We make glazing tools and sell them through dealers, who also service the machines and hire them out. Glaziers now set heavier panes with smaller crews, and ask for a battery-powered vacuum glass lifting robot that one person drives while walking with it.

1. Lift panes of 600 kg close in, and 300 kg at full reach, with the glass then at least 1 m ahead of the foremost wheels.
2. Hold a pane upright with its centre anywhere from 0.8 to 2.9 m above the floor, and flat overhead for canopies. Turn it between portrait and landscape.
3. Place it 60 mm to either side without driving.
4. Travel at 4 km/h on the level, and climb a 1:12 ramp without a pane.
5. Without a pane, pass an opening 1,000 mm wide and 2,100 mm high. Stand in a goods hoist 2.8 m long. Weigh no more than 1,600 kg.
6. Hang from a site crane by one sling.
7. Work outdoors from −10 to 40 °C. Recharge within 12 hours from a 230 V socket.
8. Hold the glass with a factor of two, as EN 13155 asks, and keep that factor if one vacuum supply fails. After a power loss, hold it for five minutes and let it be set down.
9. Stop the operator from overloading or tipping the machine.
10. Let the operator guide the pane from beside it as well as from the machine.
11. Run on 24 V, like the pallet trucks that our dealers already service. They should need only hand tools and trade spares.
12. We expect to sell 200 a year. Works cost should stay under €12,000.

**Design reasoning**

**Two loads, one tipping moment**

With the boom drawn in, the glass hangs 700 mm ahead of the front axle; run out, it hangs 1,350 mm ahead. The pane's tipping moment is 600 × 9.81 × 0.70 = 4.1 kN m in the first case and 300 × 9.81 × 1.35 = 4.0 kN m in the second. One counterweight therefore suits both ratings.

Legs reaching forward under the pane would save ballast, but they would meet the sill or facade first. I put the weight at the back instead: 24 steel plates of 24 kg (0.154 m² × 20 mm × 7,850 kg/m³), or 580 kg. Their centre is about 1.27 m behind the front axle, which gives 7.2 kN m. Concrete would need three times the room. One fitter can lift each plate, so the stack needs no crane.

Two hand-swung outriggers guard against sideways tipping. Their hinges lean 3°, so each castor stands 7 mm over the floor when out and about 40 mm when folded, clear of a 1:12 ramp's crest, which rises at most 1,500 / 4 / 12 = 31 mm between the wheels.

**A boom that shortens**

A mast could lift the glass, but not reach ahead or overhead. A fixed boom that put the glass 1 m ahead of the wheels would make the machine about 2.97 m long, too long for the hoist. It would also carry 600 kg at that full reach. A telescope with 650 mm of stroke solves both.

The boom pivots 1,270 mm up, on a column that leans back 15°. This sets the pivot about 270 mm behind the middle of the column's foot and brings the drawn-in pane closer to the axle. The boom swings from −25° to +60°.

The 63 mm lift cylinder gives 49.9 kN at 160 bar. Its lever is 411 mm with the boom level, 327 mm at the bottom and 293 mm at the top, so it gives 20.5, 16.3 and 14.6 kN m. The 600 kg pane asks 12.0, 11.4 and 7.0 kN m there when drawn in, and 7.9 kN m at the top when run out 300 mm. With the boom drawn in, the boom and head add an estimated 3 kN m at most.

The lift cylinder's rod is 40 mm thick. With 35 mm, its buckling factor would be an estimated 2.6 if the boom is blocked at the top, where 3 is usual; 40 mm is (40/35)⁴ = 1.7 times as stiff and brings it to about 4. The rod side, now 1,861 mm², keeps the boom down under the crane. The pull there is 1,400 × 9.81 × 0.385 / 0.411 = 12.9 kN with the boom level, or 69 bar. At the bottom it is at most 1,400 × 9.81 × 0.500 / 0.327 = 21.0 kN, or 113 bar; the cylinder is made for 180.

**Tubes that slide under load**

A 130 × 90 × 8 mm tube slides in a 160 × 120 × 8 mm one. The pane bends the inner tube most at the mouth: 5.8 kN m over 103,000 mm³ is 56 MPa. Over the lift pin, the outer tube sees 54 MPa. If 600 kg is run out 300 mm and then lowered without power, these rise to 74 and 64 MPa. Both are S355, and the boom's own weight adds an estimated fifth.

The gap is 7 mm a side. It holds a 5.2 mm acetal pad and a shim, nominally 1.5 mm, which the fitter picks to suit rolled tubes and later wear. Machined ways would cost more and rust outdoors.

The telescope cylinder pushes with 35.3 kN at the 180 bar relief, with its pins up to 1,717 mm apart. I choose a 40 mm rod. Even if the whole length were bare rod, it would buckle only at 87 kN. The price is a smaller pull, 11.3 kN at 160 bar, so the pads must stay greased.

**Turning the glass**

Tilt must cover 135° against the boom. A cylinder on a plain lever would lose over 60% of its leverage at the ends, so a rocker and link carry its force to the head. The pane asks 600 × 9.81 × 0.485 = 2.85 kN m, and the head about 0.3 more. The linkage gives 3.18 kN m at its shortest lever at 160 bar, and 3.58 at relief. The shortest lever comes at −90°, where the boom can't bring the pane upright; over the poses that it can reach, the margin is about a tenth.

Side turn and rotation are by hand, with spring index pins. Motors there would add cost, weight at the worst place and more lines along the boom.

**Holding on**

Six 300 mm cups each pull 3,950 N at −60 kPa. With a friction of 0.5 they hold 11.85 kN upright, against the pane's 5.89 kN. Two circuits feed three cups each, with separate pumps, reservoirs, check valves and fuses. Their supply bypasses the stop circuit and the main fuse, so a stop doesn't release the glass. The outer cups sit on arms that slide in 44 mm steps to suit the pane.

**Driving and the last few millimetres**

One rear wheel drives and steers. Two driven wheels would need a second motor and controller. Climbing 1:12 empty, with 2% rolling resistance, takes 1,400 × 9.81 × 0.103 × 0.155 = 219 N m. The pallet-truck drive unit gives 150 N m rated and 360 N m peak, so ramps must be short. At 2,200 rpm and 1:32 it runs at 4 km/h.

For side placing, the chassis slides on its front axle, a ground and chromed 50 mm bar in bronze bushes. A slide at the head would add weight where the tilt has little to spare. With about 15 kN on the bar, bush friction of 0.15 asks 2.3 kN, and the cylinder pulls 12.2 kN. Fully shifted, the bar bends to about 138 MPa at the bush.

**Plate, tube and pins for 200 a year**

Casting patterns and press dies wouldn't pay at this volume. The structure is laser-cut S355 plate and sawn tube, MIG-welded. Welding pulls plates out of line, so pin holes are drilled and bearing seats bored afterwards.

The main joints share one 30 mm pin diameter in three lengths, turned from 42CrMo4 and chromed, each held by a washer and bolt. The electrical boxes and the hood's lid are DC01 sheet.

Dealers can buy the drive unit, tiller head, cylinders, valves, cups and bearings from the trade.

**Oil, air and current**

One 24 V power pack feeds four cylinders. It gives 5 l/min at 180 bar, which is 1.5 kW of oil power from a 2 kW motor. Valves hold each load when the oil stops. Four hoses climb from the hood; two continue as 12 mm steel pipes to the tilt. The vacuum lines run inside the boom as spiral tubes that stretch with it, safe from snags.

A load limiter reads lift pressure, boom length and angle, slope and outrigger position, and blocks moves that would overload the machine. It rates the pane by horizontal reach, 600 kg up to 0.70 m ahead of the axle, but never lets 600 kg out beyond 300 mm. A radio remote serves the operator beside the pane; joysticks on the machine work without it.

**Building and servicing it**

The chassis is welded and painted, then gets its bushes, bearings, fork, axle, ballast and outriggers. The lift cylinder, hydraulics and batteries follow, then the boxes. The boom is assembled on a bench, hoisted on and pinned; the head comes last. Afterwards, four screws free the hood's lid. Each box cover carries no devices, so it comes off without disturbing a wire.

**Check against the brief**

1. Reach: met, 1,150 mm ahead of the wheels. Payload: the cylinders suffice by calculation, the tilt by about a tenth; stability is to be tested with weights.
2. Height: met with the pane upright, 0.69 to 3.22 m with 300 kg and 0.69 to 2.92 m with 600 kg. Drawn in, 600 kg would reach only 2.66 m, so the limiter lets the telescope run out 300 mm at 60°, for 2.66 + 0.30 × sin 60° = 2.92 m. Lowering without power can then put the pane 1.0 m ahead of the axle, where it tips with 600 × 9.81 × 1.00 = 5.9 kN m. The ballast alone gives 7.2 kN m, 1.2 times as much, and the rest of the machine also has its centre behind the axle; the test with weights must include this case. Overhead: met from 45° of boom upward. Portrait and landscape: met.
3. Side placing: the stroke is enough, 75 mm each way at the front axle. The chassis can also swing up to 2.9° about the braked rear wheel, and the side turn, which locks every 30°, can't correct that. A way to let the rear wheel follow sideways must be worked out before release; then the pane's squareness is to be tested.
4. Speed: met without a pane, 4 km/h; missed with one, as the load limiter holds it to 1 km/h. Does the buyer need 4 km/h with a pane too? If so, that limit must rise. Ramp: torque suffices at peak, but 219 N m is above the rated 150. How long the motor can bear it must be settled with its maker, and the longest ramp with the buyer; heating is to be tested.
5. Opening: met with the boom level and the head turned aside, 876 mm wide with the castors turned outward and 1,845 mm high. Hoist: met, about 2.47 m with the head forward. Mass: met, 1,400 kg as calculated.
6. Crane: a bar on the boom is there for the sling; its strength and its welds' are still to be worked out, and balance is to be tested.
7. Temperature: to be tested. Charging: 120 Ah at 18 A takes 6.7 hours plus the taper; to be tested.
8. Factor of two: not shown even with the pane upright on all six cups and dry glass, as 2.01 rests on an assumed friction of 0.5, which must be measured; missed with 600 kg leaning face down, where it falls to 1.8; missed too on wet glass, which grips less: its friction is to be tested and must set the number of cups. With one circuit lost: missed above about 300 kg even upright, falling to 1.0 at 600 kg, so heavier panes must also be strapped. Each circuit alone must pull 2 × 5.89 × 1.12 / 0.5 = 26.4 kN at the worst lean: seven cups instead of three, more if wet glass slips. Their room on the frame is to be checked, and their weight against the tilt and ballast. Five-minute hold and lowering by the hand-pulled valve: to be tested.
9. Load limiter: to be tested.
10. Two control places: met.
11. 24 V: met. Hand tools: not met yet; pressed-in bearings and bushes would need a press, so each dealer must get a hand-screwed puller that draws them out and in. It still has to be designed. Trade spares: met for most bought units; the parts that we make come from us. Will the buyer accept our own parts as spares?
12. Cost: not costed; the parts and the work must be priced against the €12,000 before release. Cut plate, steel ballast, truck parts and hand-turned axes serve it.

One other weak spot stays open: a long pane turned aside lies beside the machine and may need the boom run out, which the limiter stops at 300 mm or sooner with 600 kg. I must work out the longest pane that clears at each load, and ask the buyer whether it is long enough.

**Next steps**

1. The model that follows doesn't have point 8's extra cups yet. Work them in first; they hold up its release.
2. Settle point 11 with the buyer, also before release: a no would change the parts.

design.py (build123d, millimetres) builds the pieces and their assembly, and ends with product, the parts list, where each made piece names the folder of its shop programs. Its other words: bodies: what moves as one, the first standing still; joins: how the copies of a body hold; joints: a tree, each at 0 in the pose drawn; stops: copies that meet at the end of a range; loops: pins that close a linkage; rolls: how it runs on the floor; springs: their two ends; cables: drawn only; order: each copy with the way it comes from, and how far; show: about six seconds of the product at work; along: threaded on before the wire is fixed; carries: the load of its use; yearly: how many are made in a year; spec: the ratings, loads, sizes and flows of such a product; drives: what moves each axis; tools: tool points with their payload. Part 1 of 5:

FILE: design.py
"""Vacuum glass lifting robot, 600 kg. +y is forward, +x its right; the origin is on the floor under the steering axis."""

import math
from collections import namedtuple
from contextlib import contextmanager

from build123d import *


STEER_ANGLE, STEER_LOCK = -5, 90
TILLER_DROP = 60
BOOM_ANGLE, BOOM_LOW, BOOM_HIGH = 30, -25, 60
TELESCOPE_OUT, TELESCOPE_STROKE = 440, 650
TILT_DOWN, TILT_UP = -90, 45
SIDE_TURN, SIDE_SHIFT, OUTRIGGER_SWING = 90, 75, 90

# Threads: pitch and tap drill
THREAD = {5: (0.8, 4.2), 6: (1, 5), 8: (1.25, 6.8), 10: (1.5, 8.5), 12: (1.75, 10.2), 16: (2, 14), 20: (1.5, 18.5), 24: (2, 22)}
PORT_D, PORT_PITCH = 13.2, 1.337  # G1/4
TUBE_D = 6  # vacuum lines
PANEL_D, PANEL_HOLE = 22, 22.5  # IEC 60947-5-1 panel devices
GLAND_D, GLAND_PITCH, GLAND_THREAD, GLAND_H = 12, 1.5, 8, 20  # M12 x 1.5 cable glands, EN 62444
WELD_PLAY, LEAD_IN = 0.4, 0.8
CUP_PRESS, BUSH_PRESS, AXLE_BUSH_PRESS = 0.04, 0.06, 0.08  # on the diameter: bearing cups, wrapped bushes, solid bushes
CLINCH_HOLE, STUD_HOLE = 6.4, 5  # M5 self-clinching nuts and studs
SHIM_T = 1.5  # nominal; the fitter takes 0.5 to 3 to suit the tubes and weldments

# Pins and bushes
PIN_D, PIN_PLAY, PIN_HEAD_D, PIN_HEAD_T, PIN_END_PLAY, PIN_TAP = 30, 0.1, 56, 5, 0.7, 25  # pin holes are drilled in line after welding
PIN_LOCK_R, LOCK_SCREW_L = 22, 12  # an M6 screw through the head keeps the pin from turning in its plates
BUSH_OD, BUSH_L, BUSH_FLANGE_D, BUSH_FLANGE_T = 34, 26, 42, 2
BOSS_D, BOSS_L = 50, 115
WASHER_D, WASHER_T = 44, 4
SLEEVE_D, SLEEVE_BORE, SLEEVE_PLAY = 40, 30.5, 0.5

# Chassis
FLOOR_Z, FLOOR_T = 180, 15
FLOOR_EDGE = [(185, 245), (345, 350), (332, 490), (332, 1060), (310, 1070)]
SPINE_IN, KEEL_T = 50, 10
SPINE_OUT = SPINE_IN + KEEL_T
TAIL_Y, DECK_Z, BELLY_Z, KEEL_Z, NOSE_Y, NOSE_LOW = -105, 545, 340, 360, 1570, 135
WHEEL_ARCH, SPINE_CABLES, SPINE_HOLE = (100, 90, -250), (20, 195), 40
ARCH_FOOT_Y = 335
NOSE_T, NOSE_R = 4, 8
HOOD_OUT, HOOD_T, HOOD_REAR, HOOD_FRONT, WALL_LEAN = 310, 8, 560, 1272, 13
HOOD_IN = HOOD_OUT - HOOD_T
HOOD_BOLTS = [(668, 460), (743, 460)]
HOSE_SLOT = (155, 488, 170, 50)  # in the rear wall: from the middle, up the wall, long, high
ARCH_Y, ARCH_Z, SIDE_R = 470, -711, 1412
LID_T, SKIRT_R, SHOULDER_R, CROWN_R, CROWN_X = 2, 1385, 1415, 1458, 238
LID_FROM, LID_TO, LID_SCREW_R, LID_SCREW_AT = -2, 34.5, 1398, (0.5, 32.5)
LID_NOTCH_W, LID_NOTCH_Y, LID_NOTCH_R = 100, 715, 30
SHELF_Y, SHELF_L, SHELF_T = 900, 260, 8
PIVOT_Y, PIVOT_Z = 160, 1270
COLUMN_W, COLUMN_D, COLUMN_WALL, COLUMN_LEAN, COLUMN_BACK, COLUMN_TOP, CAP_T = 100, 160, 8, 15, 25, 50, 4
COLUMN_FOOT = (PIVOT_Z - FLOOR_Z) / math.cos(math.radians(COLUMN_LEAN)) - COLUMN_BACK * math.tan(math.radians(COLUMN_LEAN))
LIFT_BASE = (670, 290)
BALLAST_T, BALLAST_COUNT, STUD_D = 20, 12, 30
BALLAST_STUDS, STUD_SHORT, STUD_M, STUD_TAP, STUD_LEAD, STUD_BEVEL = [(-42, 450), (255, 450)], 7, 16, 42, 3, 5
BALLAST_HOLE, BALLAST_SLOT, BALLAST_LIFT = 31.5, 38, 8  # the plates hang on the studs, clear of the floor and its fillets
BALLAST_WASHER_T = 5
BALLAST_OUT = SPINE_OUT + BALLAST_COUNT * BALLAST_T

# Steering and tiller
DRIVE_D, DRIVE_W, DRIVE_BOSS_D = 310, 100, 70
DRIVE_BOLTS = [(-35, 85), (35, 85)]
DRIVE_HALF, DRIVE_END, FORK_T, FORK_W, CROWN_Z = 60, 80, 15, 110, 316
FORK_IN = DRIVE_HALF + SHIM_T
STEM_Z = CROWN_Z + FORK_T
TONGUE_Y, TONGUE_W = 98, 40
TAPER_BORE, TAPER_OD, TAPER_T, TAPER_CUP = 40, 68, 19, 14.5  # 32008
FLANGE_D, FLANGE_T, FLANGE_PCD, FLANGE_SCREWS, SHOULDER_D = 90, 10, 72, 6, 50
NUT_D, NUT_PITCH, NUT_T, RELIEF_D, RELIEF_W = 35, 1.5, 11, 32.6, 3  # KMK 7
STEER_LOW, STEER_HIGH, BULKHEAD_Z, BULKHEAD_T, BULKHEAD_PITCH, HOUSING_D = 352, 505, 420, 10, 40, 84
SOCKET_L, SOCKET_D, SOCKET_BORE, STEM_TOP, STEM_THREAD = 78, 50, 28, 620, 15
NUT_Z = DECK_Z + 2  # above the deck, where a hook spanner reaches it
SOCKET_Z = NUT_Z + STEM_THREAD
KEY_W, KEY_H, KEY_L, KEY_SEAT, KEY_Z = 8, 7, 50, 4, 591  # DIN 6885
KEYWAY_R = SOCKET_BORE / 2 + KEY_H - KEY_SEAT + 0.3
BASE_Z, BASE_T = SOCKET_Z + SOCKET_L, 12
TILLER_PIVOT, TILLER_PIN_D = (-30, 735), 16
TILLER_Y, TILLER_W, TILLER_D, TILLER_WALL, TILLER_FROM, TILLER_TO = -177, 60, 30, 3, 870, 1400
TILLER_PLATE_T, LUG_IN, LUG_T = 6, 37, 8
STOP_BAR_D, STOP_BAR_R = 12, 40
GAS_LUG_T, GAS_LUG_L, GAS_HOLE, GAS_STROKE = 6, 50, 8.1, 65
GAS_LOW, GAS_HIGH = (-70, BASE_Z + GAS_LUG_L), (TILLER_Y + TILLER_D / 2 + GAS_LUG_L, 900)
HEAD_SCREWS_Z, TUBE_SCREWS_Z, PLATE_SCREWS = (1355, 1385), (898, 922), [(-50, 65), (-76, 65)]
SENSOR_D, SENSOR_L, SENSOR_GAP, SENSOR_R, SENSOR_ANGLE = 12, 35, 1.5, 50, -30  # M12 x 1, in the right lug
CAM_R, DRIVE_FROM, DRIVE_TO = 60, 10, 53  # the tiller's angles between which it drives; outside them the brake is on

# Front axle
WHEEL_D, WHEEL_W, WHEELBASE, HALF_WIDTH = 400, 100, 1500, 405
AXLE_Z, AXLE_D, AXLE_END = WHEEL_D / 2, 50, 394
AXLE_TUBE_D, AXLE_TUBE_L, AXLE_BUSH_OD, AXLE_BUSH_L = 80, 290, 60, 45
AXLE_PLAY, AXLE_BUSH_BORE, NIPPLE_X = 0.05, 50.2, 80  # the press closes the bush by 0.06; the rest lets the loaded axle bend
BALL_OD, BALL_W, BALL_IN, BALL_OUT, BALL_PRESS = 80, 16, 300, 379, 0.02  # 6010 in an N7 seat
HUB_D, HUB_FLANGE_D, HUB_FLANGE_X, HUB_FLANGE_T, WHEEL_PCD, WHEEL_BOLTS, RIM_T = 100, 155, 332, 18, 128, 5, 6
AXLE_DOWEL_D, AXLE_DOWEL_X, COLLAR_D, COLLAR_L = 10, 280, 70, 40
SHIFT_Z, SHIFT_BASE_X, SHIFT_PIN_D, SHIFT_GAP, SHIFT_LUG_T, SHIFT_HOSE = 292, -125, 20, 60, 15, (88, 337)
SHIFT_OUT, SHIFT_FORK_Z, SHIFT_ARM_TOP = SHIFT_GAP / 2 + SHIFT_LUG_T, 66, 115

# Outriggers
HINGE_X, HINGE_Y, HINGE_RAKE = 365, 1185, 3  # the hinge leans forward: its castor stands 7 over the floor when swung out, and 40 when folded for travel
LEG_W, LEG_WALL, LEG_Z, LEG_HEEL, LEG_L, LEG_BOSS_D = 60, 4, 147, 42, 685, 42
LEG_LUG_T, LEG_LUG_LOW, LEG_WEB_T, LOCK_D, LOCK_HOLE, LOCK_AT = 12, 103, 20, 16, 16.5, 39
CASTOR_BACK, CASTOR_PLATE_T, CASTOR_HOLES, CASTOR_D, CASTOR_H, CASTOR_TRAIL = 640, 10, (61.5, 51.5), 75, 100, 30
LEG_STOP_W, LEG_STOP_L, LEG_STOP_H = HINGE_X - HOOD_OUT - LEG_W / 2, 70, FLOOR_Z - LEG_LUG_LOW - LEG_LUG_T
LEG_SENSOR_L, LEG_SENSOR_OFF, LEG_SENSOR_TAP, LEG_GLAND = 75, 2.5, 25, (80, 960)  # M12 x 1 in each stop; its lead comes up through the floor

# Outer boom, from its pivot: along, up
BOOM_W, BOOM_H, BOOM_WALL, BOOM_UP, BOOM_TAIL, BOOM_MOUTH, TAIL_MITRE, TAIL_T = 120, 160, 8, 210, -105, 1085, 40, 6  # the mitre leaves a finger's room to the tiller head
CHEEK_T, COLLAR_T, COLLAR_RIM = 12, 15, 18
CHEEK_OUT = BOOM_W / 2 + CHEEK_T
DRAIN_D, DRAIN_Y, TAIL_GLAND_UP = 14, -156, -25
LIFT_PIN, TELESCOPE_BASE, LIFTING_BAR, LIFTING_BAR_D = (415, -20), (133, 50), (385, 358), 30
PIPE_D, PIPE_WALL, PIPE_UP, PIPE_PITCH, PIPE_FROM, PIPE_TO = 12, 1.5, 190, 40, 215, 1130
CLAMP_L, CLAMP_W, CLAMP_H, CLAMP_SCREWS = 37, 30, 27, 20  # DIN 3015-1, group 1A
PIPE_CLAMPS, CLAMP_PAD_T, CLAMP_PLATE_T, SPARE_PAD = (270, 1035), 12, 3, (490, 205)
CLAMP_HOLES = [(s * PIPE_PITCH + k * CLAMP_SCREWS) / 2 for s in (-1, 1) for k in (-1, 1)]
PIPE_X = -BOOM_W / 2 - CLAMP_PAD_T - CLAMP_H / 2
REEL_Y, REEL_L, REEL_W, REEL_EAR, WIRE_OUT = 270, 70, 48, 10, 23  # the length and angle sensor, on the right
PAD_T, PAD_W, PAD_L, PAD_LIP, PAD_SCREW_UP, PAD_SCREW_PITCH, KEEPER_T, SPIGOT_D = 5.2, 56, 70, 7, 17, 34, 8, 25
PAD_RIB_W, PAD_RIB_L, PUCK_D = 44, PAD_LIP + 0.5, 54
COLLAR_FACE, PAD_NOSE = BOOM_MOUTH + PAD_LIP + 1, PAD_LIP + 1 + KEEPER_T

# Inner boom and head, from the tilt pin: along, up
TILT_PIN = (1995, 85)
INNER_W, INNER_H, INNER_WALL, INNER_L, INNER_END, TIP_FLANGE_T, EAR_T = 90, 130, 8, 1280, -320, 15, 15
INNER_UP = BOOM_UP - TILT_PIN[1]
PUCKS_TOP, PUCKS_SIDE = (45, 110), (45,)  # from the tube's tail
TELESCOPE_PIN, TILT_BASE = (-355, TELESCOPE_BASE[1] - TILT_PIN[1]), (-705, 305)
TILT_STAY, TILT_STAY_D = (-55, 0), 30  # from the tilt cylinder's rear pin
ROCKER_PIN, KNEE_PIN, LINK_PIN = (-110, 20), (-110, 270), (40, 85)
LINK_W, LINK_T, LINK_IN, LINK_BOW, LINK_STAY_D = 56, 12, 20, 20, 25
LINK_L = math.dist(LINK_PIN, KNEE_PIN)
LINK_SPINE = [(0, 0), (LINK_L / 2, -LINK_BOW), (LINK_L, 0)]  # along the link: pin, stay, knee
KING_Y, KING_W, INDEX_Z, INDEX_R, INDEX_STEP = 215, 65, 46, 78, 30
BRACKET_IN = KING_W / 2
BRACKET_OUT = BRACKET_IN + LINK_T
YOKE_IN, YOKE_T, YOKE_TOP_R, DISC_Y, DISC_D, DISC_INDEX_R, DISC_INDEX_COUNT = 60, 12, 115, 100, 250, 105, 8  # turned aside, the frame passes outside the pipes and hoses
Plunger = namedtuple("Plunger", "d pin hole flats high")
TURN_PLUNGER, ROTATION_PLUNGER, PLUNGER_THREAD, PLUNGER_TRAVEL = Plunger(24, 16, 16.5, 27, 20), Plunger(20, 12, 12.7, 22, 16), 12, 12
FRAME_Y = DISC_Y + YOKE_T + 2
SPINDLE_END, PASSAGE_R, PASSAGE_D, UNION_TAP = FRAME_Y + 89, 10, 6, 13
SPINDLE_NUT_D, SPINDLE_RELIEF_D, SEAT_LEAD = 40, 37.6, 1  # KMK 8, whose face bears on the 32008's inner ring
AIR_PORT_D, AIR_PORT_CORE, AIR_PORT_TAP, AIR_PORT_DEEP = 10, 9, 10, 68  # M10 x 1
TUBE_CLIP, TUBE_CLIP_PITCH, TUBE_CLIP_LEAN, WIRE_ANCHOR = (-190, 70), 26, 20, (-280, PIPE_UP - TILT_PIN[1])
COIL_R, COIL_DROP = 22, 30  # spiral vacuum tube; in the boom it lies on the inner tube's floor

# Cup frame, from its rear face
TUBE_W, TUBE_WALL, RAIL_Z, RAIL_HALF, CARRIER_HALF = 50, 4, 160, 585, 475
RUNGS_X, CENTRE_T, RUNG_SCREWS_Z, JAM_SCREW_X = (165, 448), 10, (-48, 0, 48), 518
CUP_D, CUP_X, CUP_Z, CUP_BACK, CUP_H, CUP_PORT_R, CUP_TRAVEL, CUP_STEM_D, CUP_STEM_TAP = 300, 620, 340, 114, 42, 55, 12, 20, 17
CUP_STUD_D, CUP_STUD_L, CUP_NECK_D = 12, 21, 9.4
ARM_W, ARM_L, ARM_STEP, ARM_STEPS, ARM_SCREW_X = 40, 280, 44, 5, 540
NUT_BAR_W, NUT_BAR_T, NUT_BAR_END, PLUG_WELD_D = 20, 10, 15, 10
CLASP_W, CLASP_L = 60, 70
CLASP_X = CUP_X + TUBE_W / 2 + TUBE_WALL - CLASP_W / 2
CLASP_BOLTS = [s * RAIL_Z + k * ARM_STEP / 2 for s in (-1, 1) for k in (-1, 1)]
ARM_HOLES = [ARM_SCREW_X - CLASP_X + CLASP_W / 2 - k * ARM_STEP for k in range(ARM_STEPS)]
FRAME_HUB_D, FRAME_HUB_L, FRAME_HUB_PILOT, FRAME_HUB_FLANGE_D, FRAME_HUB_FLANGE_T, FRAME_HUB_PCD, UNION_SCREW_R = 90, 74, 80, 128, 11, 110, 39.5
FRAME_BEARINGS = (2, 76)
MANIFOLD_Z, MANIFOLD_SCREW_X = 123, 38
SPRING_OD, SPRING_WIRE, SPRING_FREE, SPRING_COILS = 44, 4, 76, 5

# Boxes and what they and the hood hold
BOX_Y, BOX_Z, BOX_DEEP, BOX_LONG, BOX_HIGH, BOX_T, BOX_LIP, COVER_T = 250, 778, 193, 270, 297, 3, 26, 2
BOX_X, BOX_REAR, BOX_FRONT = SPINE_IN + BOX_DEEP / 2, BOX_Y - BOX_LONG / 2, BOX_Y + BOX_LONG / 2
COVER_SCREWS = [(BOX_Y + s * 122, BOX_Z + z) for s in (-1, 1) for z in (14, BOX_HIGH / 2, BOX_HIGH - 14)]
BOX_BOLTS, UNIT_BOLTS = [(215, 800), (300, 800), (150, 1050), (235, 1050)], [(205, 885), (295, 885)]
BOX_SLOT, BOX_SLOT_R, ENTRY_PITCH = (130, 170), 20, (25, 32)
GASKET_T, GASKET_SQUEEZE, GASKET_W, GASKET_R, GASKET_HOLE = 3, 1, (22, 10), 4, 6
# Each cable's place in its box's entry plate: steps outward and forward from the middle, and its diameter
ENTRIES = {-1: {"pump coil": (1, -1, 6), "valves": (0, 0, 10), "supply": (-1, 2, 6), "stop": (0, 2, 6), "permit": (1, 2, 4),
                "left leg": (2, -1, 4), "right leg": (2, 0, 4), "pressure": (1, 0, 6), "lowering": (2, 1, 5), "reel": (1, 1, 4), "creep": (2, 2, 4)},
           1: {"tiller": (-2, -2, 6), "motor": (-2, -1, 14), "encoder": (-2, 0, 6), "minus": (-2, 1, 10), "supply": (-2, 2, 6),
               "sensor": (-1, -2, 4), "creep": (-1, -1, 4), "inhibit": (-1, 0, 4), "tank A": (-1, 1, 6), "tank B": (-1, 2, 6), "pump": (0, 0, 10), "pump B": (0, 1, 6), "stop": (0, 2, 6),
               "pump A": (1, -1, 6), "plus": (1, 0, 10), "cups A": (1, 1, 6), "cups B": (1, 2, 6), "vacuum": (2, 0, 4), "permit": (2, 1, 4), "mains": (2, 2, 8)}}
JOYSTICKS = [(-160, 150), (-160, 272)]
WARNING_LAMP = (-205, 211)  # in the left box's top
AERIAL, SELECTOR, LOWERING_KNOB = (-150, 1020), (-205, 950), (-205, 880)  # in the left box's front wall
LIMITER_Z, LIMITER_SCREWS, LIMITER_DEEP, LIMITER_FOOT = 990, 80, 40, 7.5
STOP_BUTTON, GAUGES, ALARM_LAMP, READY_LAMP = (115, 325), [(205, 220), (170, 155)], (212, 278), (105, 278)  # in the right box's top
CHARGING_INLET, ISOLATOR, BREAKER, EARTH_STUD = (195, 825), (160, 1005), (215, 1005), (145, 805)  # in the right box's front wall
PUMP_SWITCH_X, RELEASE_X, CUP_SWITCH_X, CIRCUITS_Z = 115, 165, 215, (950, 890)  # there too, a row for each vacuum circuit
THROTTLES_X, THROTTLE_Z, THROTTLE_SCREWS, THROTTLE_T, THROTTLE_L = (-222, -172, -122, -72), 874, [(-11, 32), (11, -32)], 32, 100
CONTACTOR_Y, CONTACTOR_Z, CONTACTOR_SCREWS = 149, 885, 43
BOARD_Y, BOARD_Z, BOARD_L, BOARD_W, BOARD_T, STANDOFF_L, TERMINAL_H, SUPPLY_H = 255, 996, 200, 80, 1.6, 12, 10, 15.5
BOARD_HOLES = [(x, y) for x in (-95, -35, 25, 95) for y in (-35, 35)]
BOARD_TERMINALS = {"supply": (-76, -30), "pump A": (-50, -30), "pump B": (9, -30), "alarm": (46.6, -30), "ready": (63.6, -30), "permit": (80.6, -30), "circuit A": (-62, 30), "circuit B": (-2, 30)}
BATTERY, BATTERY_X, BATTERY_Y, TIE_X, BATTERY_BAR_T, FUSE_SCREW_X = (175, 410, 235), 198, 1042, 80, 10, 48
TRAY_RIM, TRAY_T, LINER_T, BATTERY_R = 12, 10, 3, 6
PACK_X, PACK_Y = -188, 705
VACUUM_PUMPS_X, VACUUM_PUMP_Y, VACUUM_PUMP_FEET, TANK_X, TANKS_Y, TANK_H = (200, 266), 705, 88, 118, (645, 760), 330
BANK_SCREWS = [(x, y) for x in (-32, 32) for y in (-118, 118)]
REMOTE_AT, REMOTE_TURN = (-152, 82), -8

Ram = namedtuple("Ram", "bore rod tube pin eye eye_w closed stroke front piston gland ports", defaults=[0])
LIFT_RAM = Ram(63, 40, 75, PIN_D, 58, 2 * SPINE_IN - 2, 795, 570, 749, 50, 65)
# The telescope's heavy rod keeps it from buckling when it is run out and pushes at the relief pressure
TELESCOPE_RAM = Ram(50, 40, 60, PIN_D, 54, 35, TILT_PIN[0] + TELESCOPE_PIN[0] - TELESCOPE_BASE[0] - TELESCOPE_OUT, TELESCOPE_STROKE, 907, 50, 45, 45)
TILT_RAM = Ram(63, 32, 75, PIN_D, 54, 35, 497, 287, 451, 50, 55)
SHIFT_RAM = Ram(40, 25, 50, SHIFT_PIN_D, 40, SHIFT_GAP - 2, AXLE_DOWEL_X - SHIFT_BASE_X - SIDE_SHIFT, 2 * SIDE_SHIFT, 292, 35, 45)

X, Y, Z = Vector(1, 0, 0), Vector(0, 1, 0), Vector(0, 0, 1)
UPRIGHT = (Align.CENTER, Align.CENTER, Align.MIN)
CUT = Mode.SUBTRACT


def sin(degrees):
    return math.sin(math.radians(degrees))


def cos(degrees):
    return math.cos(math.radians(degrees))


def tan(degrees):
    return math.tan(math.radians(degrees))


def turned(point, degrees):
    return point[0] * cos(degrees) - point[1] * sin(degrees), point[0] * sin(degrees) + point[1] * cos(degrees)


def ring_of(radius, count, start=0):
    return [turned((radius, 0), start + 360 * k / count) for k in range(count)]


def grid_of(width, height):
    return [(a * width / 2, b * height / 2) for a in (-1, 1) for b in (-1, 1)]


def both_sides(half):
    """An outline that is symmetric about its upright axis, from its right half."""
    return [*half, *[(-p[0], *p[1:]) for p in reversed(half)]]


def on_arch(radius, degrees):
    return ARCH_Y + radius * sin(degrees), ARCH_Z + radius * cos(degrees)


def along(at, way):
    """A place whose z points that way."""
    return Location(Plane(origin=at, z_dir=way))


def outline(*corners, mode=Mode.ADD):
    """Sketch: straight lines from corner to corner; a third number rounds that corner."""
    face = Face(Wire.make_polygon([c[:2] for c in corners]))
    for c in corners:
        if len(c) > 2:
            face = face.fillet_2d(c[2], [face.vertices().sort_by_distance(c[:2])[0]])
    add(face, mode=mode)


def wrap(*rounds):
    """Sketch: tangents anticlockwise round circles (u, v, radius). No radius: a sharp corner; a negative one: a hollow."""
    rounds = [(Vector(r[:2]), r[2] if len(r) > 2 else 0) for r in rounds]
    lines = []
    for (a, ra), (b, rb) in zip(rounds, rounds[1:] + rounds[:1]):
        way = (b - a).normalized().rotate(Axis.Z, -math.degrees(math.asin((rb - ra) / (b - a).length)))
        left = Z.cross(way)
        lines.append((a - left * ra, b - left * rb, way))
    edges = []
    for (start, end, way), (following, _, _) in zip(lines, lines[1:] + lines[:1]):
        edges.append(Edge.make_line(start, end))
        if (following - end).length > 1e-6:
            edges.append(Edge.make_tangent_arc(end, way, following))
    add(Face(Wire(edges)))


def holes(d, *centres):
    """Sketch: round holes."""
    with Locations(*centres):
        Circle(d / 2, mode=CUT)


def pin_holes(*centres, lock=1):
    """Sketch: holes for pins, each with the tapped hole for its lock screw above (1) or below (-1) it."""
    holes(PIN_D, *centres)
    holes(6, *[(u, v + lock * PIN_LOCK_R) for u, v in centres])


def window(centre, width, height, radius):
    """Sketch: a rectangular opening with round corners."""
    with Locations(centre):
        RectangleRounded(width, height, radius, mode=CUT)


def box_section(width, height, wall):
    """Sketch: a cold-formed hollow section, EN 10219."""
    RectangleRounded(width, height, 2 * wall)
    RectangleRounded(width - 2 * wall, height - 2 * wall, wall, mode=CUT)


def block(x0, x1, y0, y1, z0, z1, mode=Mode.ADD):
    with Locations(((x0 + x1) / 2, (y0 + y1) / 2, (z0 + z1) / 2)):
        Box(abs(x1 - x0), abs(y1 - y0), abs(z1 - z0), mode=mode)


def rod(d, at, way, length, mode=Mode.ADD):
    with Locations(along(at, way)):
        Cylinder(d / 2, length, align=UPRIGHT, mode=mode)


def hexagon(flats, at, way, length, mode=Mode.ADD):
    with BuildSketch(Plane(origin=at, z_dir=way)) as s:
        RegularPolygon(flats / 2, 6, major_radius=False)
    extrude(s.sketch, amount=length, dir=way, mode=mode)


def spun(*corners, mode=Mode.ADD):
    """A section (radius, z) revolved about z."""
    with BuildSketch(Plane.XZ) as s:
        outline(*corners)
    revolve(s.sketch, Axis.Z, mode=mode)


def lead_in(part, d):
    """Chamfers both mouths of the holes of that size."""
    chamfer([e for e in part.edges().filter_by(GeomType.CIRCLE) if e.is_closed and abs(2 * e.radius - d) < 1e-6], LEAD_IN)


def drilled(d, depth, at, way):
    """A blind hole that ends in the drill's point."""
    rod(d, at, way, depth, CUT)
    with Locations(along(Vector(at) + way * depth, way)):
        Cone(d / 2, 0, d / 2 / tan(59), align=UPRIGHT, mode=CUT)


def tapped(d, depth, at, way):
    """A blind tapped hole, drilled three pitches deeper."""
    pitch, core = THREAD[d]
    rod(d, at, way, depth, CUT)
    drilled(core, depth + 3 * pitch, at, way)


# ---------------------------------------------------------------- chassis


def make_floor_plate():
    with BuildPart() as p:
        with BuildSketch():
            outline(*both_sides([*FLOOR_EDGE, (HOOD_OUT, HOOD_FRONT)]))
            holes(10, (-TIE_X, BATTERY_Y), (TIE_X, BATTERY_Y), *[(TANK_X, y) for y in TANKS_Y])
            holes(6, *[(x, VACUUM_PUMP_Y + s * VACUUM_PUMP_FEET) for x in VACUUM_PUMPS_X for s in (-1, 1)])
            holes(20, (0, LIFT_BASE[0]), (-TIE_X, SHELF_Y), (TIE_X, SHELF_Y))  # drains
            holes(GLAND_D, *both_sides([LEG_GLAND]))
        extrude(amount=FLOOR_T)
    return p.part


def make_keel():
    front, top = TAIL_Y + KEEL_T, DECK_Z - KEEL_T
    with BuildPart() as p:
        with BuildSketch(Plane.YZ):
            wrap((front, BELLY_Z), WHEEL_ARCH, (ARCH_FOOT_Y, FLOOR_Z), (HOOD_FRONT, FLOOR_Z), (HOOD_FRONT, FLOOR_Z - FLOOR_T), (WHEELBASE - 60, NOSE_LOW),
                 (NOSE_Y, NOSE_LOW), (NOSE_Y - NOSE_R, KEEL_Z - NOSE_R, NOSE_R), (SHELF_Y - SHELF_L / 2 - 30, KEEL_Z), (HOOD_REAR - 50, top), (front, top))
            holes(STUD_D + WELD_PLAY, *BALLAST_STUDS)
            pin_holes(LIFT_BASE)
            holes(AXLE_TUBE_D + WELD_PLAY, (WHEELBASE, AXLE_Z))
            window((WHEELBASE, SHIFT_Z + 4), SHIFT_GAP, 76, 8)  # for the shift cylinder
        extrude(amount=KEEL_T)
        lead_in(p, PIN_D)
    return p.part


def make_ballast_stud():
    length = BALLAST_OUT - SPINE_IN - STUD_SHORT  # short of the thinnest stack, so that the washer always clamps the plates
    r = STUD_D / 2
    with BuildPart() as p:  # its foot is bevelled for a weld from the keel's inside, so that the first plate lies flat
        spun((0, 0), (r - STUD_BEVEL, 0), (r, STUD_BEVEL), (r, length - STUD_LEAD), (r - STUD_LEAD, length), (0, length))
        tapped(STUD_M, STUD_TAP, (0, 0, length), -Z)
    return p.part


def make_ballast_plate():
    foot = FLOOR_Z + BALLAST_LIFT
    hole, slot = BALLAST_STUDS
    with BuildPart() as p:
        with BuildSketch(Plane.YZ):
            wrap((TAIL_Y, BELLY_Z), WHEEL_ARCH, (ARCH_FOOT_Y, foot), (HOOD_REAR - 25, foot), (435, DECK_Z - 15, 15), (TAIL_Y, DECK_Z))
            holes(BALLAST_HOLE, hole)
            with Locations(slot):  # takes up the welded studs' pitch and lean
                SlotOverall(BALLAST_SLOT, BALLAST_HOLE, mode=CUT)
        extrude(amount=BALLAST_T)
    return p.part


def make_spine_top():
    column_rear = PIVOT_Y - (COLUMN_D / 2 + COLUMN_BACK) / cos(COLUMN_LEAN) + (PIVOT_Z - DECK_Z) * tan(COLUMN_LEAN)
    with BuildPart() as p:
        with BuildSketch():
            outline(*both_sides([(SPINE_OUT, TAIL_Y), (SPINE_OUT, column_rear - 0.5)]))
            holes(TAPER_OD + 4, (0, 0))
            holes(SPINE_HOLE, SPINE_CABLES)
        extrude(amount=KEEL_T)
    return p.part


def make_spine_end():
    with BuildPart() as p:
        with BuildSketch(Plane.XZ):
            Rectangle(2 * SPINE_OUT, DECK_Z - KEEL_T - BELLY_Z, align=(Align.CENTER, Align.MIN))
        extrude(amount=KEEL_T)
    return p.part


def make_steering_bulkhead():
    with BuildPart() as p:
        with BuildSketch():
            Rectangle(2 * SPINE_IN, 150)
            holes(HOUSING_D + WELD_PLAY, (0, 0))
        extrude(amount=BULKHEAD_T)
    return p.part


def make_steering_housing():  # its seats are bored in line after welding
    low, high, seat, r = STEER_LOW + 2, STEER_HIGH - 2, (TAPER_OD - CUP_PRESS) / 2, HOUSING_D / 2
    section = [(seat + 1, low), (r + 3, low), (r + 4, low + 1), (r + 4, BULKHEAD_Z), (r, BULKHEAD_Z), (r, high - 1), (r - 1, high), (seat + 1, high), (seat, high - 1),
               (seat, STEER_HIGH - TAPER_T), (seat - 3, STEER_HIGH - TAPER_T), (seat - 3, STEER_LOW + TAPER_T), (seat, STEER_LOW + TAPER_T), (seat, low + 1)]
    with BuildPart() as p:
        spun(*[(a, z - BULKHEAD_Z) for a, z in section])
    return p.part


def make_stop_bulkhead():  # its tongue ends the steering's travel
    with BuildPart() as p:
        with BuildSketch(Plane.XZ):
            outline(*both_sides([(TONGUE_W / 2, CROWN_Z + 2 - BELLY_Z), (TONGUE_W / 2, 0), (SPINE_IN, 0), (SPINE_IN, 120)]))
        extrude(amount=KEEL_T)
    return p.part


def make_column():
    with BuildPart() as p:
        with BuildSketch(Plane.XY.offset(COLUMN_TOP)):
            with Locations((0, -COLUMN_BACK)):
                box_section(COLUMN_W, COLUMN_D, COLUMN_WALL)
        extrude(amount=-COLUMN_FOOT - COLUMN_D)
        split(bisect_by=Plane((0, -COLUMN_BACK, -COLUMN_FOOT), z_dir=(0, sin(COLUMN_LEAN), cos(COLUMN_LEAN))))
        with BuildSketch(Plane.YZ):
            Circle(BOSS_D / 2)
            with Locations(*[turned((y - PIVOT_Y, z - PIVOT_Z), -COLUMN_LEAN) for y, z in BOX_BOLTS + UNIT_BOLTS]):
                Circle(8 / 2)
        extrude(amount=COLUMN_W, both=True, mode=CUT)
    return p.part


def make_column_cap():
    with BuildPart() as p:
        with BuildSketch():
            RectangleRounded(COLUMN_W - COLUMN_WALL, COLUMN_D - COLUMN_WALL, 1.5 * COLUMN_WALL)
        extrude(amount=CAP_T)
    return p.part


def welded_boss(hole, length, bevel=LEAD_IN):
    """Welded into a hole of that size; it takes two bushes."""
    with BuildPart() as p:
        Cylinder(hole / 2 - 0.1, length)
        chamfer(p.edges().filter_by(GeomType.CIRCLE), bevel)
        Hole(BUSH_OD / 2)
        lead_in(p, BUSH_OD)
    return p.part


def make_pivot_boss():
    return welded_boss(BOSS_D, BOSS_L)


def make_axle_tube():
    r, seat, end = AXLE_TUBE_D / 2, AXLE_BUSH_OD / 2, AXLE_TUBE_L / 2
    half = [(seat - 2, end - AXLE_BUSH_L - 2), (seat, end - AXLE_BUSH_L - 2), (seat, end - 1), (seat + 1, end), (r - 1, end), (r, end - 1)]
    with BuildPart() as p:
        spun(*half, *[(a, -z) for a, z in reversed(half)])
        rod(6, (0, r, NIPPLE_X), -Y, r, CUT)
    return p.part


def make_axle_bush():
    bore, r, flange, thick = AXLE_BUSH_BORE / 2, (AXLE_BUSH_OD + AXLE_BUSH_PRESS) / 2, 34, 5
    with BuildPart() as p:
        spun((bore + 1, -AXLE_BUSH_L), (r - 0.5, -AXLE_BUSH_L), (r, 1 - AXLE_BUSH_L), (r, 0), (flange, 0), (flange, thick - 0.5), (flange - 0.5, thick), (bore + 1, thick), (bore, thick - 1), (bore, 1 - AXLE_BUSH_L))
    return p.part


def make_shift_lug():
    with BuildPart() as p:
        with BuildSketch(Plane.XZ):
            wrap((0, 0, 26), (-SHIFT_BASE_X - SPINE_OUT, -42), (-SHIFT_BASE_X - SPINE_OUT, 32))
            holes(SHIFT_PIN_D, (0, 0))
        extrude(amount=SHIFT_LUG_T / 2, both=True)
        lead_in(p, SHIFT_PIN_D)
    return p.part


def make_nose_cap():
    back, drop = HOOD_FRONT - NOSE_Y, NOSE_LOW - KEEL_Z
    with BuildPart() as p:
        with BuildSketch(Plane.YZ):
            outline((back, 0), (0, 0, NOSE_R), (0, drop), (NOSE_T, drop), (NOSE_T, NOSE_T, NOSE_R + NOSE_T), (back, NOSE_T))
        extrude(amount=SPINE_OUT - 5, both=True)
    return p.part


def make_valve_shelf():
    with BuildPart() as p:
        with BuildSketch():
            Rectangle(2 * SPINE_OUT - 10, SHELF_L)
            holes(8, *BANK_SCREWS)
        extrude(amount=SHELF_T)
    return p.part


def make_hood_side():
    front = math.degrees(math.asin((HOOD_FRONT - ARCH_Y) / SIDE_R))
    rear_z = ARCH_Z + SIDE_R
    with BuildPart() as p:
        with BuildSketch(Plane.YZ):
            with BuildLine():
                crest = (HOOD_REAR - (rear_z - FLOOR_Z) * tan(WALL_LEAN), rear_z)
                Polyline(crest, (HOOD_REAR, FLOOR_Z), (HOOD_FRONT, FLOOR_Z), on_arch(SIDE_R, front))
                RadiusArc(on_arch(SIDE_R, front), crest, -SIDE_R)
            make_face()
            holes(11, *HOOD_BOLTS)
            holes(6, *[on_arch(LID_SCREW_R, a) for a in LID_SCREW_AT])
        extrude(amount=HOOD_T)
    return p.part


def make_hood_rear_wall():
    gap, deck = SPINE_OUT, (DECK_Z - KEEL_T - FLOOR_Z) / cos(WALL_LEAN) + 1
    x, up, long, high = HOSE_SLOT
    with BuildPart() as p:
        with BuildSketch(Plane.XZ):
            outline(*both_sides([(gap, deck), (gap, 0), (HOOD_IN, 0), (HOOD_IN, 537), (CROWN_X, 577)]))
            with Locations((-x, up), (x, up)):
                SlotOverall(long, high, mode=CUT)
        extrude(amount=-HOOD_T)
    return p.part


def make_hood_front_wall():
    gap, keel = SPINE_OUT + WELD_PLAY, KEEL_Z - FLOOR_Z + WELD_PLAY
    with BuildPart() as p:
        with BuildSketch(Plane.XZ):
            outline(*both_sides([(gap, keel), (gap, 0), (HOOD_IN, 0), (HOOD_IN, 277), (CROWN_X, 323)]))
            holes(24, *[(s * SHIFT_HOSE[0], SHIFT_HOSE[1] - FLOOR_Z) for s in (-1, 1)])
        extrude(amount=HOOD_T)
    return p.part


def lid_section(degrees):
    """The plane through the arch's axis: x across, y the radius."""
    return Plane(origin=(0, 0, 0), x_dir=X, z_dir=(0, -cos(degrees), sin(degrees)))


def make_lid_top():
    with BuildPart() as p:
        with BuildSketch(lid_section(LID_TO)):
            outline(*both_sides([(CROWN_X, CROWN_R), (CROWN_X, CROWN_R + LID_T)]))
        revolve(axis=Axis.X, revolution_arc=LID_TO - LID_FROM)
        with BuildSketch(Plane.XY.offset(SKIRT_R)):  # for the lift cylinder
            with Locations((0, LID_NOTCH_Y - ARCH_Y)):
                RectangleRounded(LID_NOTCH_W, 400, LID_NOTCH_R, align=(Align.CENTER, Align.MAX))
        extrude(amount=100, mode=CUT)
    return p.part


def make_lid_shoulder():
    low, high = Vector(HOOD_OUT, SHOULDER_R), Vector(CROWN_X, CROWN_R)
    out = (high - low).normalized().cross(Z) * LID_T
    with BuildPart() as p:
        with BuildSketch(lid_section((LID_TO - LID_FROM) / 2)):
            outline(*[(v.X, v.Y) for v in (low, low + out, high + out, high)])
        revolve(axis=Axis.X, revolution_arc=LID_TO - LID_FROM)
    return p.part


def make_lid_skirt():
    with BuildPart() as p:
        with BuildSketch(lid_section(LID_TO)):
            outline((0, SKIRT_R), (LID_T, SKIRT_R), (LID_T, SHOULDER_R), (0, SHOULDER_R))
        revolve(axis=Axis.X, revolution_arc=LID_TO - LID_FROM)
        for a in LID_SCREW_AT:
            rod(7, (0, LID_SCREW_R * sin(a), LID_SCREW_R * cos(a)), X, LID_T, CUT)
    return p.part


# ---------------------------------------------------------------- outriggers


def make_upper_leg_lug():
    with BuildPart() as p:
        with BuildSketch():
            wrap((HOOD_OUT - HINGE_X, -110), (-LEG_W / 2, -110), (LOCK_AT - 3, -LOCK_AT - 3, 18), (5, 5, 40), (HOOD_OUT - HINGE_X, 60))
            holes(PIN_D, (0, 0))
            holes(LOCK_HOLE, (LOCK_AT, -LOCK_AT))
        extrude(amount=LEG_LUG_T)
        lead_in(p, PIN_D)
    return p.part


def make_lower_leg_lug():
    inner = HOOD_OUT - HINGE_X - 30
    with BuildPart() as p:
        with BuildSketch():
            wrap((inner, -110), (-LEG_W / 2, -110), (LOCK_AT - 3, -LOCK_AT - 3, 18), (5, 5, 40), (inner, 70))
            pin_holes((0, 0))
            holes(LOCK_HOLE, (LOCK_AT, -LOCK_AT))
        extrude(amount=LEG_LUG_T)
        lead_in(p, PIN_D)
    return p.part


def make_leg_web():
    foot = LEG_LUG_LOW + LEG_LUG_T
    with BuildPart() as p:
        with BuildSketch(Plane.YZ):  # square to the hinge below, level with the floor plate above
            outline((-105, 0), (60, 0), *[(y, LEG_Z - foot + (FLOOR_Z - FLOOR_T - LEG_Z + y * sin(HINGE_RAKE)) / cos(HINGE_RAKE)) for y in (60, -105)])
        extrude(amount=LEG_WEB_T / 2, both=True)
    return p.part


def make_leg_stop():  # the folded leg lies on its side, the heel of the open leg on its end
    with BuildPart() as p:
        Box(LEG_STOP_W, LEG_STOP_L, LEG_STOP_H)
        rod(SENSOR_D, (LEG_SENSOR_OFF, LEG_STOP_L / 2, 0), -Y, LEG_STOP_L, CUT)  # for the sensor that sees the heel
        rod(SENSOR_D + 1, (LEG_SENSOR_OFF, -LEG_STOP_L / 2, 0), Y, LEG_STOP_L - LEG_SENSOR_TAP, CUT)
    return p.part


def make_outrigger_leg():
    with BuildPart() as p:
        with BuildSketch(Plane.XZ.offset(-LEG_HEEL)):
            box_section(LEG_W, LEG_W, LEG_WALL)
        extrude(amount=LEG_HEEL + LEG_L)
        Cylinder(LEG_BOSS_D / 2, LEG_W, mode=CUT)
    return p.part


def make_leg_boss():  # bevelled for a weld that is dressed flush
    return welded_boss(LEG_BOSS_D, LEG_W, 2.5)


def make_leg_cap():
    with BuildPart() as p:
        with BuildSketch(Plane.XZ):
            RectangleRounded(LEG_W - 2, LEG_W - 2, 7)
        extrude(amount=CAP_T)
    return p.part


def make_castor_pad():
    with BuildPart() as p:
        with BuildSketch():
            RectangleRounded(86, 80, 8)
            holes(8, *grid_of(*CASTOR_HOLES))
        extrude(amount=CASTOR_PLATE_T)
    return p.part


# ---------------------------------------------------------------- front axle


def make_front_axle():
    with BuildPart() as p:
        Cylinder((AXLE_D - AXLE_PLAY) / 2, 2 * AXLE_END, rotation=(0, 90, 0))
        for s in (-1, 1):
            tapped(12, PIN_TAP, (s * AXLE_END, 0, 0), -s * X)
            rod(AXLE_DOWEL_D, (s * AXLE_DOWEL_X, -AXLE_D, 0), Y, 2 * AXLE_D, CUT)
    return p.part


def make_axle_collar():
    bore, r, end = AXLE_D / 2 + 0.05, COLLAR_D / 2, COLLAR_L / 2
    with BuildPart() as p:
        spun((bore + 1, -end), (r - 1, -end), (r, 1 - end), (r, end - 6), (r - 5, end - 1), (r - 5, end), (bore + 1, end), (bore, end - 1), (bore, 1 - end))
        rod(AXLE_DOWEL_D, (0, -r, 0), Y, 2 * r, CUT)
    return p.part


def make_shift_arm():
    with BuildPart() as p:
        with BuildSketch(Plane.YZ.offset(-COLLAR_L / 2)):
            outline(*both_sides([(SHIFT_OUT, -40), (SHIFT_OUT, SHIFT_ARM_TOP), (SHIFT_GAP / 2, SHIFT_ARM_TOP), (SHIFT_GAP / 2, SHIFT_FORK_Z, 10)]))
        extrude(amount=COLLAR_L - 3)
        rod(COLLAR_D - 10, (0, 0, 0), X, COLLAR_L / 2)  # bears on the bearing's inner ring alone
        rod(AXLE_D + 0.1, (-COLLAR_L, 0, 0), X, 2 * COLLAR_L, CUT)
        rod(AXLE_DOWEL_D, (0, -SHIFT_OUT, 0), Y, 2 * SHIFT_OUT, CUT)
        rod(SHIFT_PIN_D, (0, -SHIFT_OUT, SHIFT_Z - AXLE_Z), Y, 2 * SHIFT_OUT, CUT)
    return p.part


def make_wheel_hub():
    low, high, seat, r, flange = BALL_IN + 1, BALL_OUT + BALL_W - 1, (BALL_OD - BALL_PRESS) / 2, HUB_D / 2, HUB_FLANGE_X + HUB_FLANGE_T
    section = [(seat + 1, low), (r - 1, low), (r, low + 1), (r, HUB_FLANGE_X), (HUB_FLANGE_D / 2 - 1, HUB_FLANGE_X), (HUB_FLANGE_D / 2, HUB_FLANGE_X + 1), (HUB_FLANGE_D / 2, flange - 1),
               (HUB_FLANGE_D / 2 - 1, flange), (r, flange), (r, high - 1), (r - 1, high), (seat + 1, high), (seat, high - 1), (seat, BALL_OUT), (seat - 3, BALL_OUT),
               (seat - 3, BALL_IN + BALL_W), (seat, BALL_IN + BALL_W), (seat, low + 1)]
    with BuildPart() as p:
        spun(*[(a, x - BALL_IN) for a, x in section])
        with Locations(*ring_of(WHEEL_PCD / 2, WHEEL_BOLTS)):
            Hole(12 / 2)
    return p.part


def sleeve(d, bore, length):
    r, inner = d / 2, bore / 2
    with BuildPart() as p:
        spun((inner + 0.5, 0), (r - 0.5, 0), (r, 0.5), (r, length - 0.5), (r - 0.5, length), (inner + 0.5, length), (inner, length - 0.5), (inner, 0.5))
    return p.part


def make_bearing_spacer():
    return sleeve(AXLE_D + 9, AXLE_D + 0.5, BALL_OUT - BALL_IN - BALL_W)


def make_axle_end_plate():
    with BuildPart() as p:
        Cylinder(AXLE_D / 2 + 5, WASHER_T, align=UPRIGHT)
        Hole(13 / 2)
    return p.part


# ---------------------------------------------------------------- steering and tiller


def make_fork_crown():
    out, half = FORK_IN + FORK_T, FORK_W / 2
    with BuildPart() as p:
        with BuildSketch():
            outline(*both_sides([(out + 30, -half, 8), (out + 30, -TONGUE_W / 2), (out, -TONGUE_W / 2), (out, half)]))  # the ears are the stops
            holes(TAPER_BORE, (0, 0))
            holes(8, *ring_of(FLANGE_PCD / 2, FLANGE_SCREWS))
        extrude(amount=FORK_T)
        lead_in(p, TAPER_BORE)
    return p.part


def make_fork_leg():
    half, slot = FORK_W / 2, DRIVE_BOSS_D / 2 + 0.2
    with BuildPart() as p:
        with BuildSketch(Plane.YZ):
            outline(*both_sides([(half - 5, -25, 5), (half, CROWN_Z - DRIVE_D / 2)]))
            with Locations((0, -40)):
                SlotCenterToCenter(80, 2 * slot, rotation=90, mode=CUT)
            outline(*both_sides([(slot + 4, -25), (slot, -15)]), mode=CUT)  # lead-in
            holes(13, *DRIVE_BOLTS)
        extrude(amount=FORK_T)
    return p.part

def make_fork_shim():
    with BuildPart() as p:
        with BuildSketch(Plane.YZ):
            outline(*both_sides([(FORK_W / 2 - 5, DRIVE_BOSS_D / 2 + 3, 3), (FORK_W / 2 - 5, DRIVE_BOLTS[0][1] + 18, 3)]))
            holes(13, *DRIVE_BOLTS)
        extrude(amount=SHIM_T)
    return p.part


def make_steering_stem():
    seat, top = TAPER_BORE / 2, SOCKET_BORE / 2 - 0.02
    section = [(0, STEM_Z - 6), (seat - 1, STEM_Z - 6), (seat - 0.03, STEM_Z - 5), (seat - 0.03, STEM_Z), (FLANGE_D / 2, STEM_Z), (FLANGE_D / 2, STEM_Z + FLANGE_T - 1), (FLANGE_D / 2 - 1, STEM_Z + FLANGE_T),
               (SHOULDER_D / 2, STEM_Z + FLANGE_T), (SHOULDER_D / 2, STEER_LOW), (seat, STEER_LOW), (seat, NUT_Z - RELIEF_W - 1), (seat - 1, NUT_Z - RELIEF_W),
               (RELIEF_D / 2, NUT_Z - RELIEF_W), (RELIEF_D / 2, NUT_Z), (NUT_D / 2, NUT_Z), (NUT_D / 2, SOCKET_Z - 1.5),
               (NUT_D / 2 - 1.5, SOCKET_Z), (top, SOCKET_Z), (top, STEM_TOP - 1), (top - 1, STEM_TOP), (0, STEM_TOP)]
    with BuildPart() as p:
        spun(*[(r, z - STEM_Z) for r, z in section])
        with Locations(*ring_of(FLANGE_PCD / 2, FLANGE_SCREWS)):
            Hole(9 / 2)
        tapped(12, PIN_TAP, (0, 0, STEM_TOP - STEM_Z), -Z)
        with BuildSketch(Plane.YZ.offset(SOCKET_BORE / 2 - KEY_SEAT)):
            with Locations((0, KEY_Z - STEM_Z)):
                SlotOverall(KEY_L, KEY_W, rotation=90)
        extrude(amount=KEY_H, mode=CUT)
    return p.part


def make_stem_spacer():
    return sleeve(SHOULDER_D - 1, TAPER_BORE + 0.2, NUT_Z - STEER_HIGH)


def make_tiller_socket():
    with BuildPart() as p:
        Cylinder(SOCKET_D / 2, SOCKET_L, align=UPRIGHT)
        Hole(SOCKET_BORE / 2)
        chamfer(p.edges().filter_by(GeomType.CIRCLE), LEAD_IN)
        block(0, KEYWAY_R, -KEY_W / 2, KEY_W / 2, 0, SOCKET_L, CUT)
    return p.part


def make_tiller_base():
    with BuildPart() as p:
        with BuildSketch():
            outline(*both_sides([(LUG_IN + LUG_T, GAS_LOW[0] - 22, 20), (LUG_IN + LUG_T, 36, 10)]))
            holes(SOCKET_D + WELD_PLAY, (0, 0))
        extrude(amount=BASE_T)
    return p.part


SENSOR_AT = turned((SENSOR_R, 0), SENSOR_ANGLE)


def make_tiller_lug():
    drop = BASE_Z - TILLER_PIVOT[1]
    with BuildPart() as p:
        with BuildSketch(Plane.YZ):
            wrap((-22, drop), (52, drop), (*SENSOR_AT, 15), (0, 0, 24))
            holes(SENSOR_D, SENSOR_AT)
            holes(TILLER_PIN_D, (0, 0))
            holes(STOP_BAR_D + WELD_PLAY / 2, (0, -STOP_BAR_R))
        extrude(amount=LUG_T)
        lead_in(p, TILLER_PIN_D)
    return p.part


def make_tiller_stop_bar():
    with BuildPart() as p:
        Cylinder(STOP_BAR_D / 2, 2 * (LUG_IN + LUG_T))
    return p.part


def make_gas_spring_lug():
    with BuildPart() as p:
        with BuildSketch(Plane.YZ):
            wrap((-13, -GAS_LUG_L), (13, -GAS_LUG_L), (0, 0, 10))
            holes(GAS_HOLE, (0, 0))
        extrude(amount=GAS_LUG_T / 2, both=True)
    return p.part


def make_tiller_plate():
    rear, front, foot = TILLER_Y - TILLER_D / 2 - TILLER_PIVOT[0], TILLER_Y + TILLER_D / 2 - TILLER_PIVOT[0], TILLER_FROM - TILLER_PIVOT[1]
    bar, toe = STOP_BAR_D / 2, STOP_BAR_R + 10
    cam = [turned((CAM_R, 0), SENSOR_ANGLE - a) for a in (DRIVE_TO, (DRIVE_FROM + DRIVE_TO) / 2, DRIVE_FROM)]
    with BuildPart() as p:
        with BuildSketch(Plane.YZ):  # two shoulders meet the stop bar: upright, and fully lowered
            outline((bar, -28), (bar, -toe), cam[0], cam[2], turned((SENSOR_R - 12, 0), SENSOR_ANGLE - DRIVE_FROM), (36, 18, 30), (front + 28, foot + 10, 60), (front, foot + 70), (rear + 5, foot + 70), (rear + 5, foot - 10, 30),
                    turned((-bar, -toe), -TILLER_DROP), turned((-bar, -28), -TILLER_DROP), turned((0, -31), -TILLER_DROP / 2))
            with BuildLine():  # the lobe that the sensor sees
                ThreePointArc(*cam)
                Line(cam[2], cam[0])
            make_face()
            holes(TILLER_PIN_D, (0, 0))
            holes(5, *PLATE_SCREWS)
        extrude(amount=TILLER_PLATE_T)
    return p.part


def make_tiller_tube():
    with BuildPart() as p:
        with BuildSketch():
            box_section(TILLER_W, TILLER_D, TILLER_WALL)
        extrude(amount=TILLER_TO - TILLER_FROM)
        for z in HEAD_SCREWS_Z:
            rod(9, (TILLER_W / 2, 0, z - TILLER_FROM), -X, TILLER_W, CUT)
        for z in TUBE_SCREWS_Z:
            rod(5, (0, -TILLER_D / 2, z - TILLER_FROM), Y, TILLER_WALL, CUT)
    return p.part


# ---------------------------------------------------------------- boxes


def box_shell(side, drilled):
    """A channel with two lips; drilled: (diameter, point, way) in the product's frame."""
    half, t = BOX_LONG / 2, BOX_T
    edge = [(BOX_DEEP, half - BOX_LIP), (BOX_DEEP, half, 2 * t), (0, half, 2 * t)], [(t, half - t, t), (BOX_DEEP - t, half - t, t), (BOX_DEEP - t, half - BOX_LIP)]
    corners = [*edge[0], *[(x, -y, *r) for x, y, *r in reversed(edge[0])], *[(x, -y, *r) for x, y, *r in reversed(edge[1])], *edge[1]]
    drilled = [*drilled, *[(9, (side * SPINE_IN, y, z), side * X) for y, z in BOX_BOLTS + UNIT_BOLTS], *[(CLINCH_HOLE, (side * (SPINE_IN + BOX_DEEP), y, z), -side * X) for y, z in COVER_SCREWS]]
    with BuildPart() as p:
        with BuildSketch():
            outline(*[(side * x, y, *r) for x, y, *r in corners])
        extrude(amount=BOX_HIGH, dir=Z)
        for d, at, way in drilled:
            rod(d, Vector(at) - (side * SPINE_IN, BOX_Y, BOX_Z), way, t, CUT)
    return p.part


def make_left_box_shell():
    throttles = [(5.5, (x + dx, BOX_REAR, THROTTLE_Z + dz), Y) for x in THROTTLES_X for dx, dz in THROTTLE_SCREWS]
    front = [(PANEL_HOLE, (x, BOX_FRONT, z), -Y) for x, z in (AERIAL, SELECTOR, LOWERING_KNOB)]
    return box_shell(-1, [*throttles, *front, *[(STUD_HOLE, (-SPINE_IN, BOX_Y + s * LIMITER_SCREWS, LIMITER_Z), -X) for s in (-1, 1)]])


def make_right_box_shell():
    board = [(4.2, (SPINE_IN, BOARD_Y + y, BOARD_Z + z), X) for y, z in BOARD_HOLES]
    devices = [CHARGING_INLET, ISOLATOR, BREAKER, *[(x, z) for x in (PUMP_SWITCH_X, RELEASE_X, CUP_SWITCH_X) for z in CIRCUITS_Z]]
    front = [(PANEL_HOLE, (x, BOX_FRONT, z), -Y) for x, z in devices]
    studs = [(STUD_HOLE, (EARTH_STUD[0], BOX_FRONT, EARTH_STUD[1]), -Y), *[(STUD_HOLE, (SPINE_IN, CONTACTOR_Y, CONTACTOR_Z + s * CONTACTOR_SCREWS), X) for s in (-1, 1)]]
    return box_shell(1, [*board, *front, *studs])


def box_end(devices=(), slot=False):
    with BuildPart() as p:
        with BuildSketch():
            RectangleRounded(BOX_DEEP, BOX_LONG, 2 * BOX_T)
            for at in devices:
                holes(PANEL_HOLE, at)
            if slot:
                window((0, 0), *BOX_SLOT, BOX_SLOT_R)
        extrude(amount=BOX_T)
    return p.part


def make_left_box_top():
    return box_end([(x + BOX_X, y - BOX_Y) for x, y in (*JOYSTICKS, WARNING_LAMP)])


def make_right_box_top():
    return box_end([(x - BOX_X, y - BOX_Y) for x, y in (STOP_BUTTON, *GAUGES, ALARM_LAMP, READY_LAMP)])


def make_box_bottom():
    return box_end(slot=True)


def box_cover():  # it carries nothing, so it comes off without a lead or tube being touched
    middle = BOX_Z + BOX_HIGH / 2
    with BuildPart() as p:
        with BuildSketch(Plane.YZ):
            RectangleRounded(BOX_LONG - 2 * BOX_T, BOX_HIGH + 2 * BOX_T, 3)
            holes(6, *[(y - BOX_Y, z - middle) for y, z in COVER_SCREWS])
        extrude(amount=COVER_T)
    return p.part


def make_left_box_cover():
    return box_cover()


def make_right_box_cover():
    return box_cover()


def make_cover_gasket():
    long, high = BOX_LONG - 2 * BOX_T, BOX_HIGH + 2 * BOX_T
    with BuildPart() as p:
        with BuildSketch(Plane.YZ):
            RectangleRounded(long, high, GASKET_R)
            window((0, 0), long - 2 * GASKET_W[0], high - 2 * GASKET_W[1], GASKET_R)
            holes(GASKET_HOLE, *[(y - BOX_Y, z - BOX_Z - BOX_HIGH / 2) for y, z in COVER_SCREWS])
        extrude(amount=GASKET_T / 2, both=True)
    return p.part


def make_vacuum_board():
    with BuildPart() as p:
        with BuildSketch():
            Rectangle(BOARD_L, BOARD_W)
            holes(3.2, *BOARD_HOLES)
        extrude(amount=BOARD_T)
    return p.part


def make_battery_tray():
    with BuildPart() as p:
        with BuildSketch():
            RectangleRounded(BATTERY[0] + 2 * TRAY_RIM, BATTERY[1] + 2 * TRAY_RIM, TRAY_RIM)
            window((0, 0), BATTERY[0] + 2 * LINER_T, BATTERY[1] + 2 * LINER_T, BATTERY_R + LINER_T)
        extrude(amount=TRAY_T)
    return p.part


def make_battery_bar():
    with BuildPart() as p:
        with BuildSketch():
            RectangleRounded(2 * BATTERY_X + BATTERY[0], 36, 6)
            holes(11, (-TIE_X, 0), (TIE_X, 0))
            holes(5, (-FUSE_SCREW_X, 0), (FUSE_SCREW_X, 0))
        extrude(amount=BATTERY_BAR_T)
    return p.part


# ---------------------------------------------------------------- pins and sleeves


def pin(grip):
    r, head, length = (PIN_D - PIN_PLAY) / 2, PIN_HEAD_D / 2, grip + PIN_END_PLAY
    with BuildPart() as p:
        spun((0, -length), (r - 1, -length), (r, 2 - length), (r, 0), (head, 0), (head, PIN_HEAD_T - 1), (head - 1, PIN_HEAD_T), (0, PIN_HEAD_T))
        tapped(12, PIN_TAP, (0, 0, -length), Z)
        rod(6.6, (PIN_LOCK_R, 0, 0), Z, PIN_HEAD_T, CUT)
    return p.part


def make_long_pin():
    return pin(2 * CHEEK_OUT)


def make_middle_pin():
    return pin(2 * SPINE_OUT)


def make_short_pin():
    return pin(2 * BRACKET_OUT)


def eye_sleeve(ram, half_gap):
    return sleeve(SLEEVE_D, SLEEVE_BORE, half_gap - ram.eye_w / 2 - SLEEVE_PLAY)


def make_long_sleeve():
    return eye_sleeve(TELESCOPE_RAM, BOOM_W / 2)


def make_middle_sleeve():
    return eye_sleeve(TILT_RAM, INNER_W / 2)


def make_short_sleeve():
    return eye_sleeve(LIFT_RAM, BOOM_W / 2)
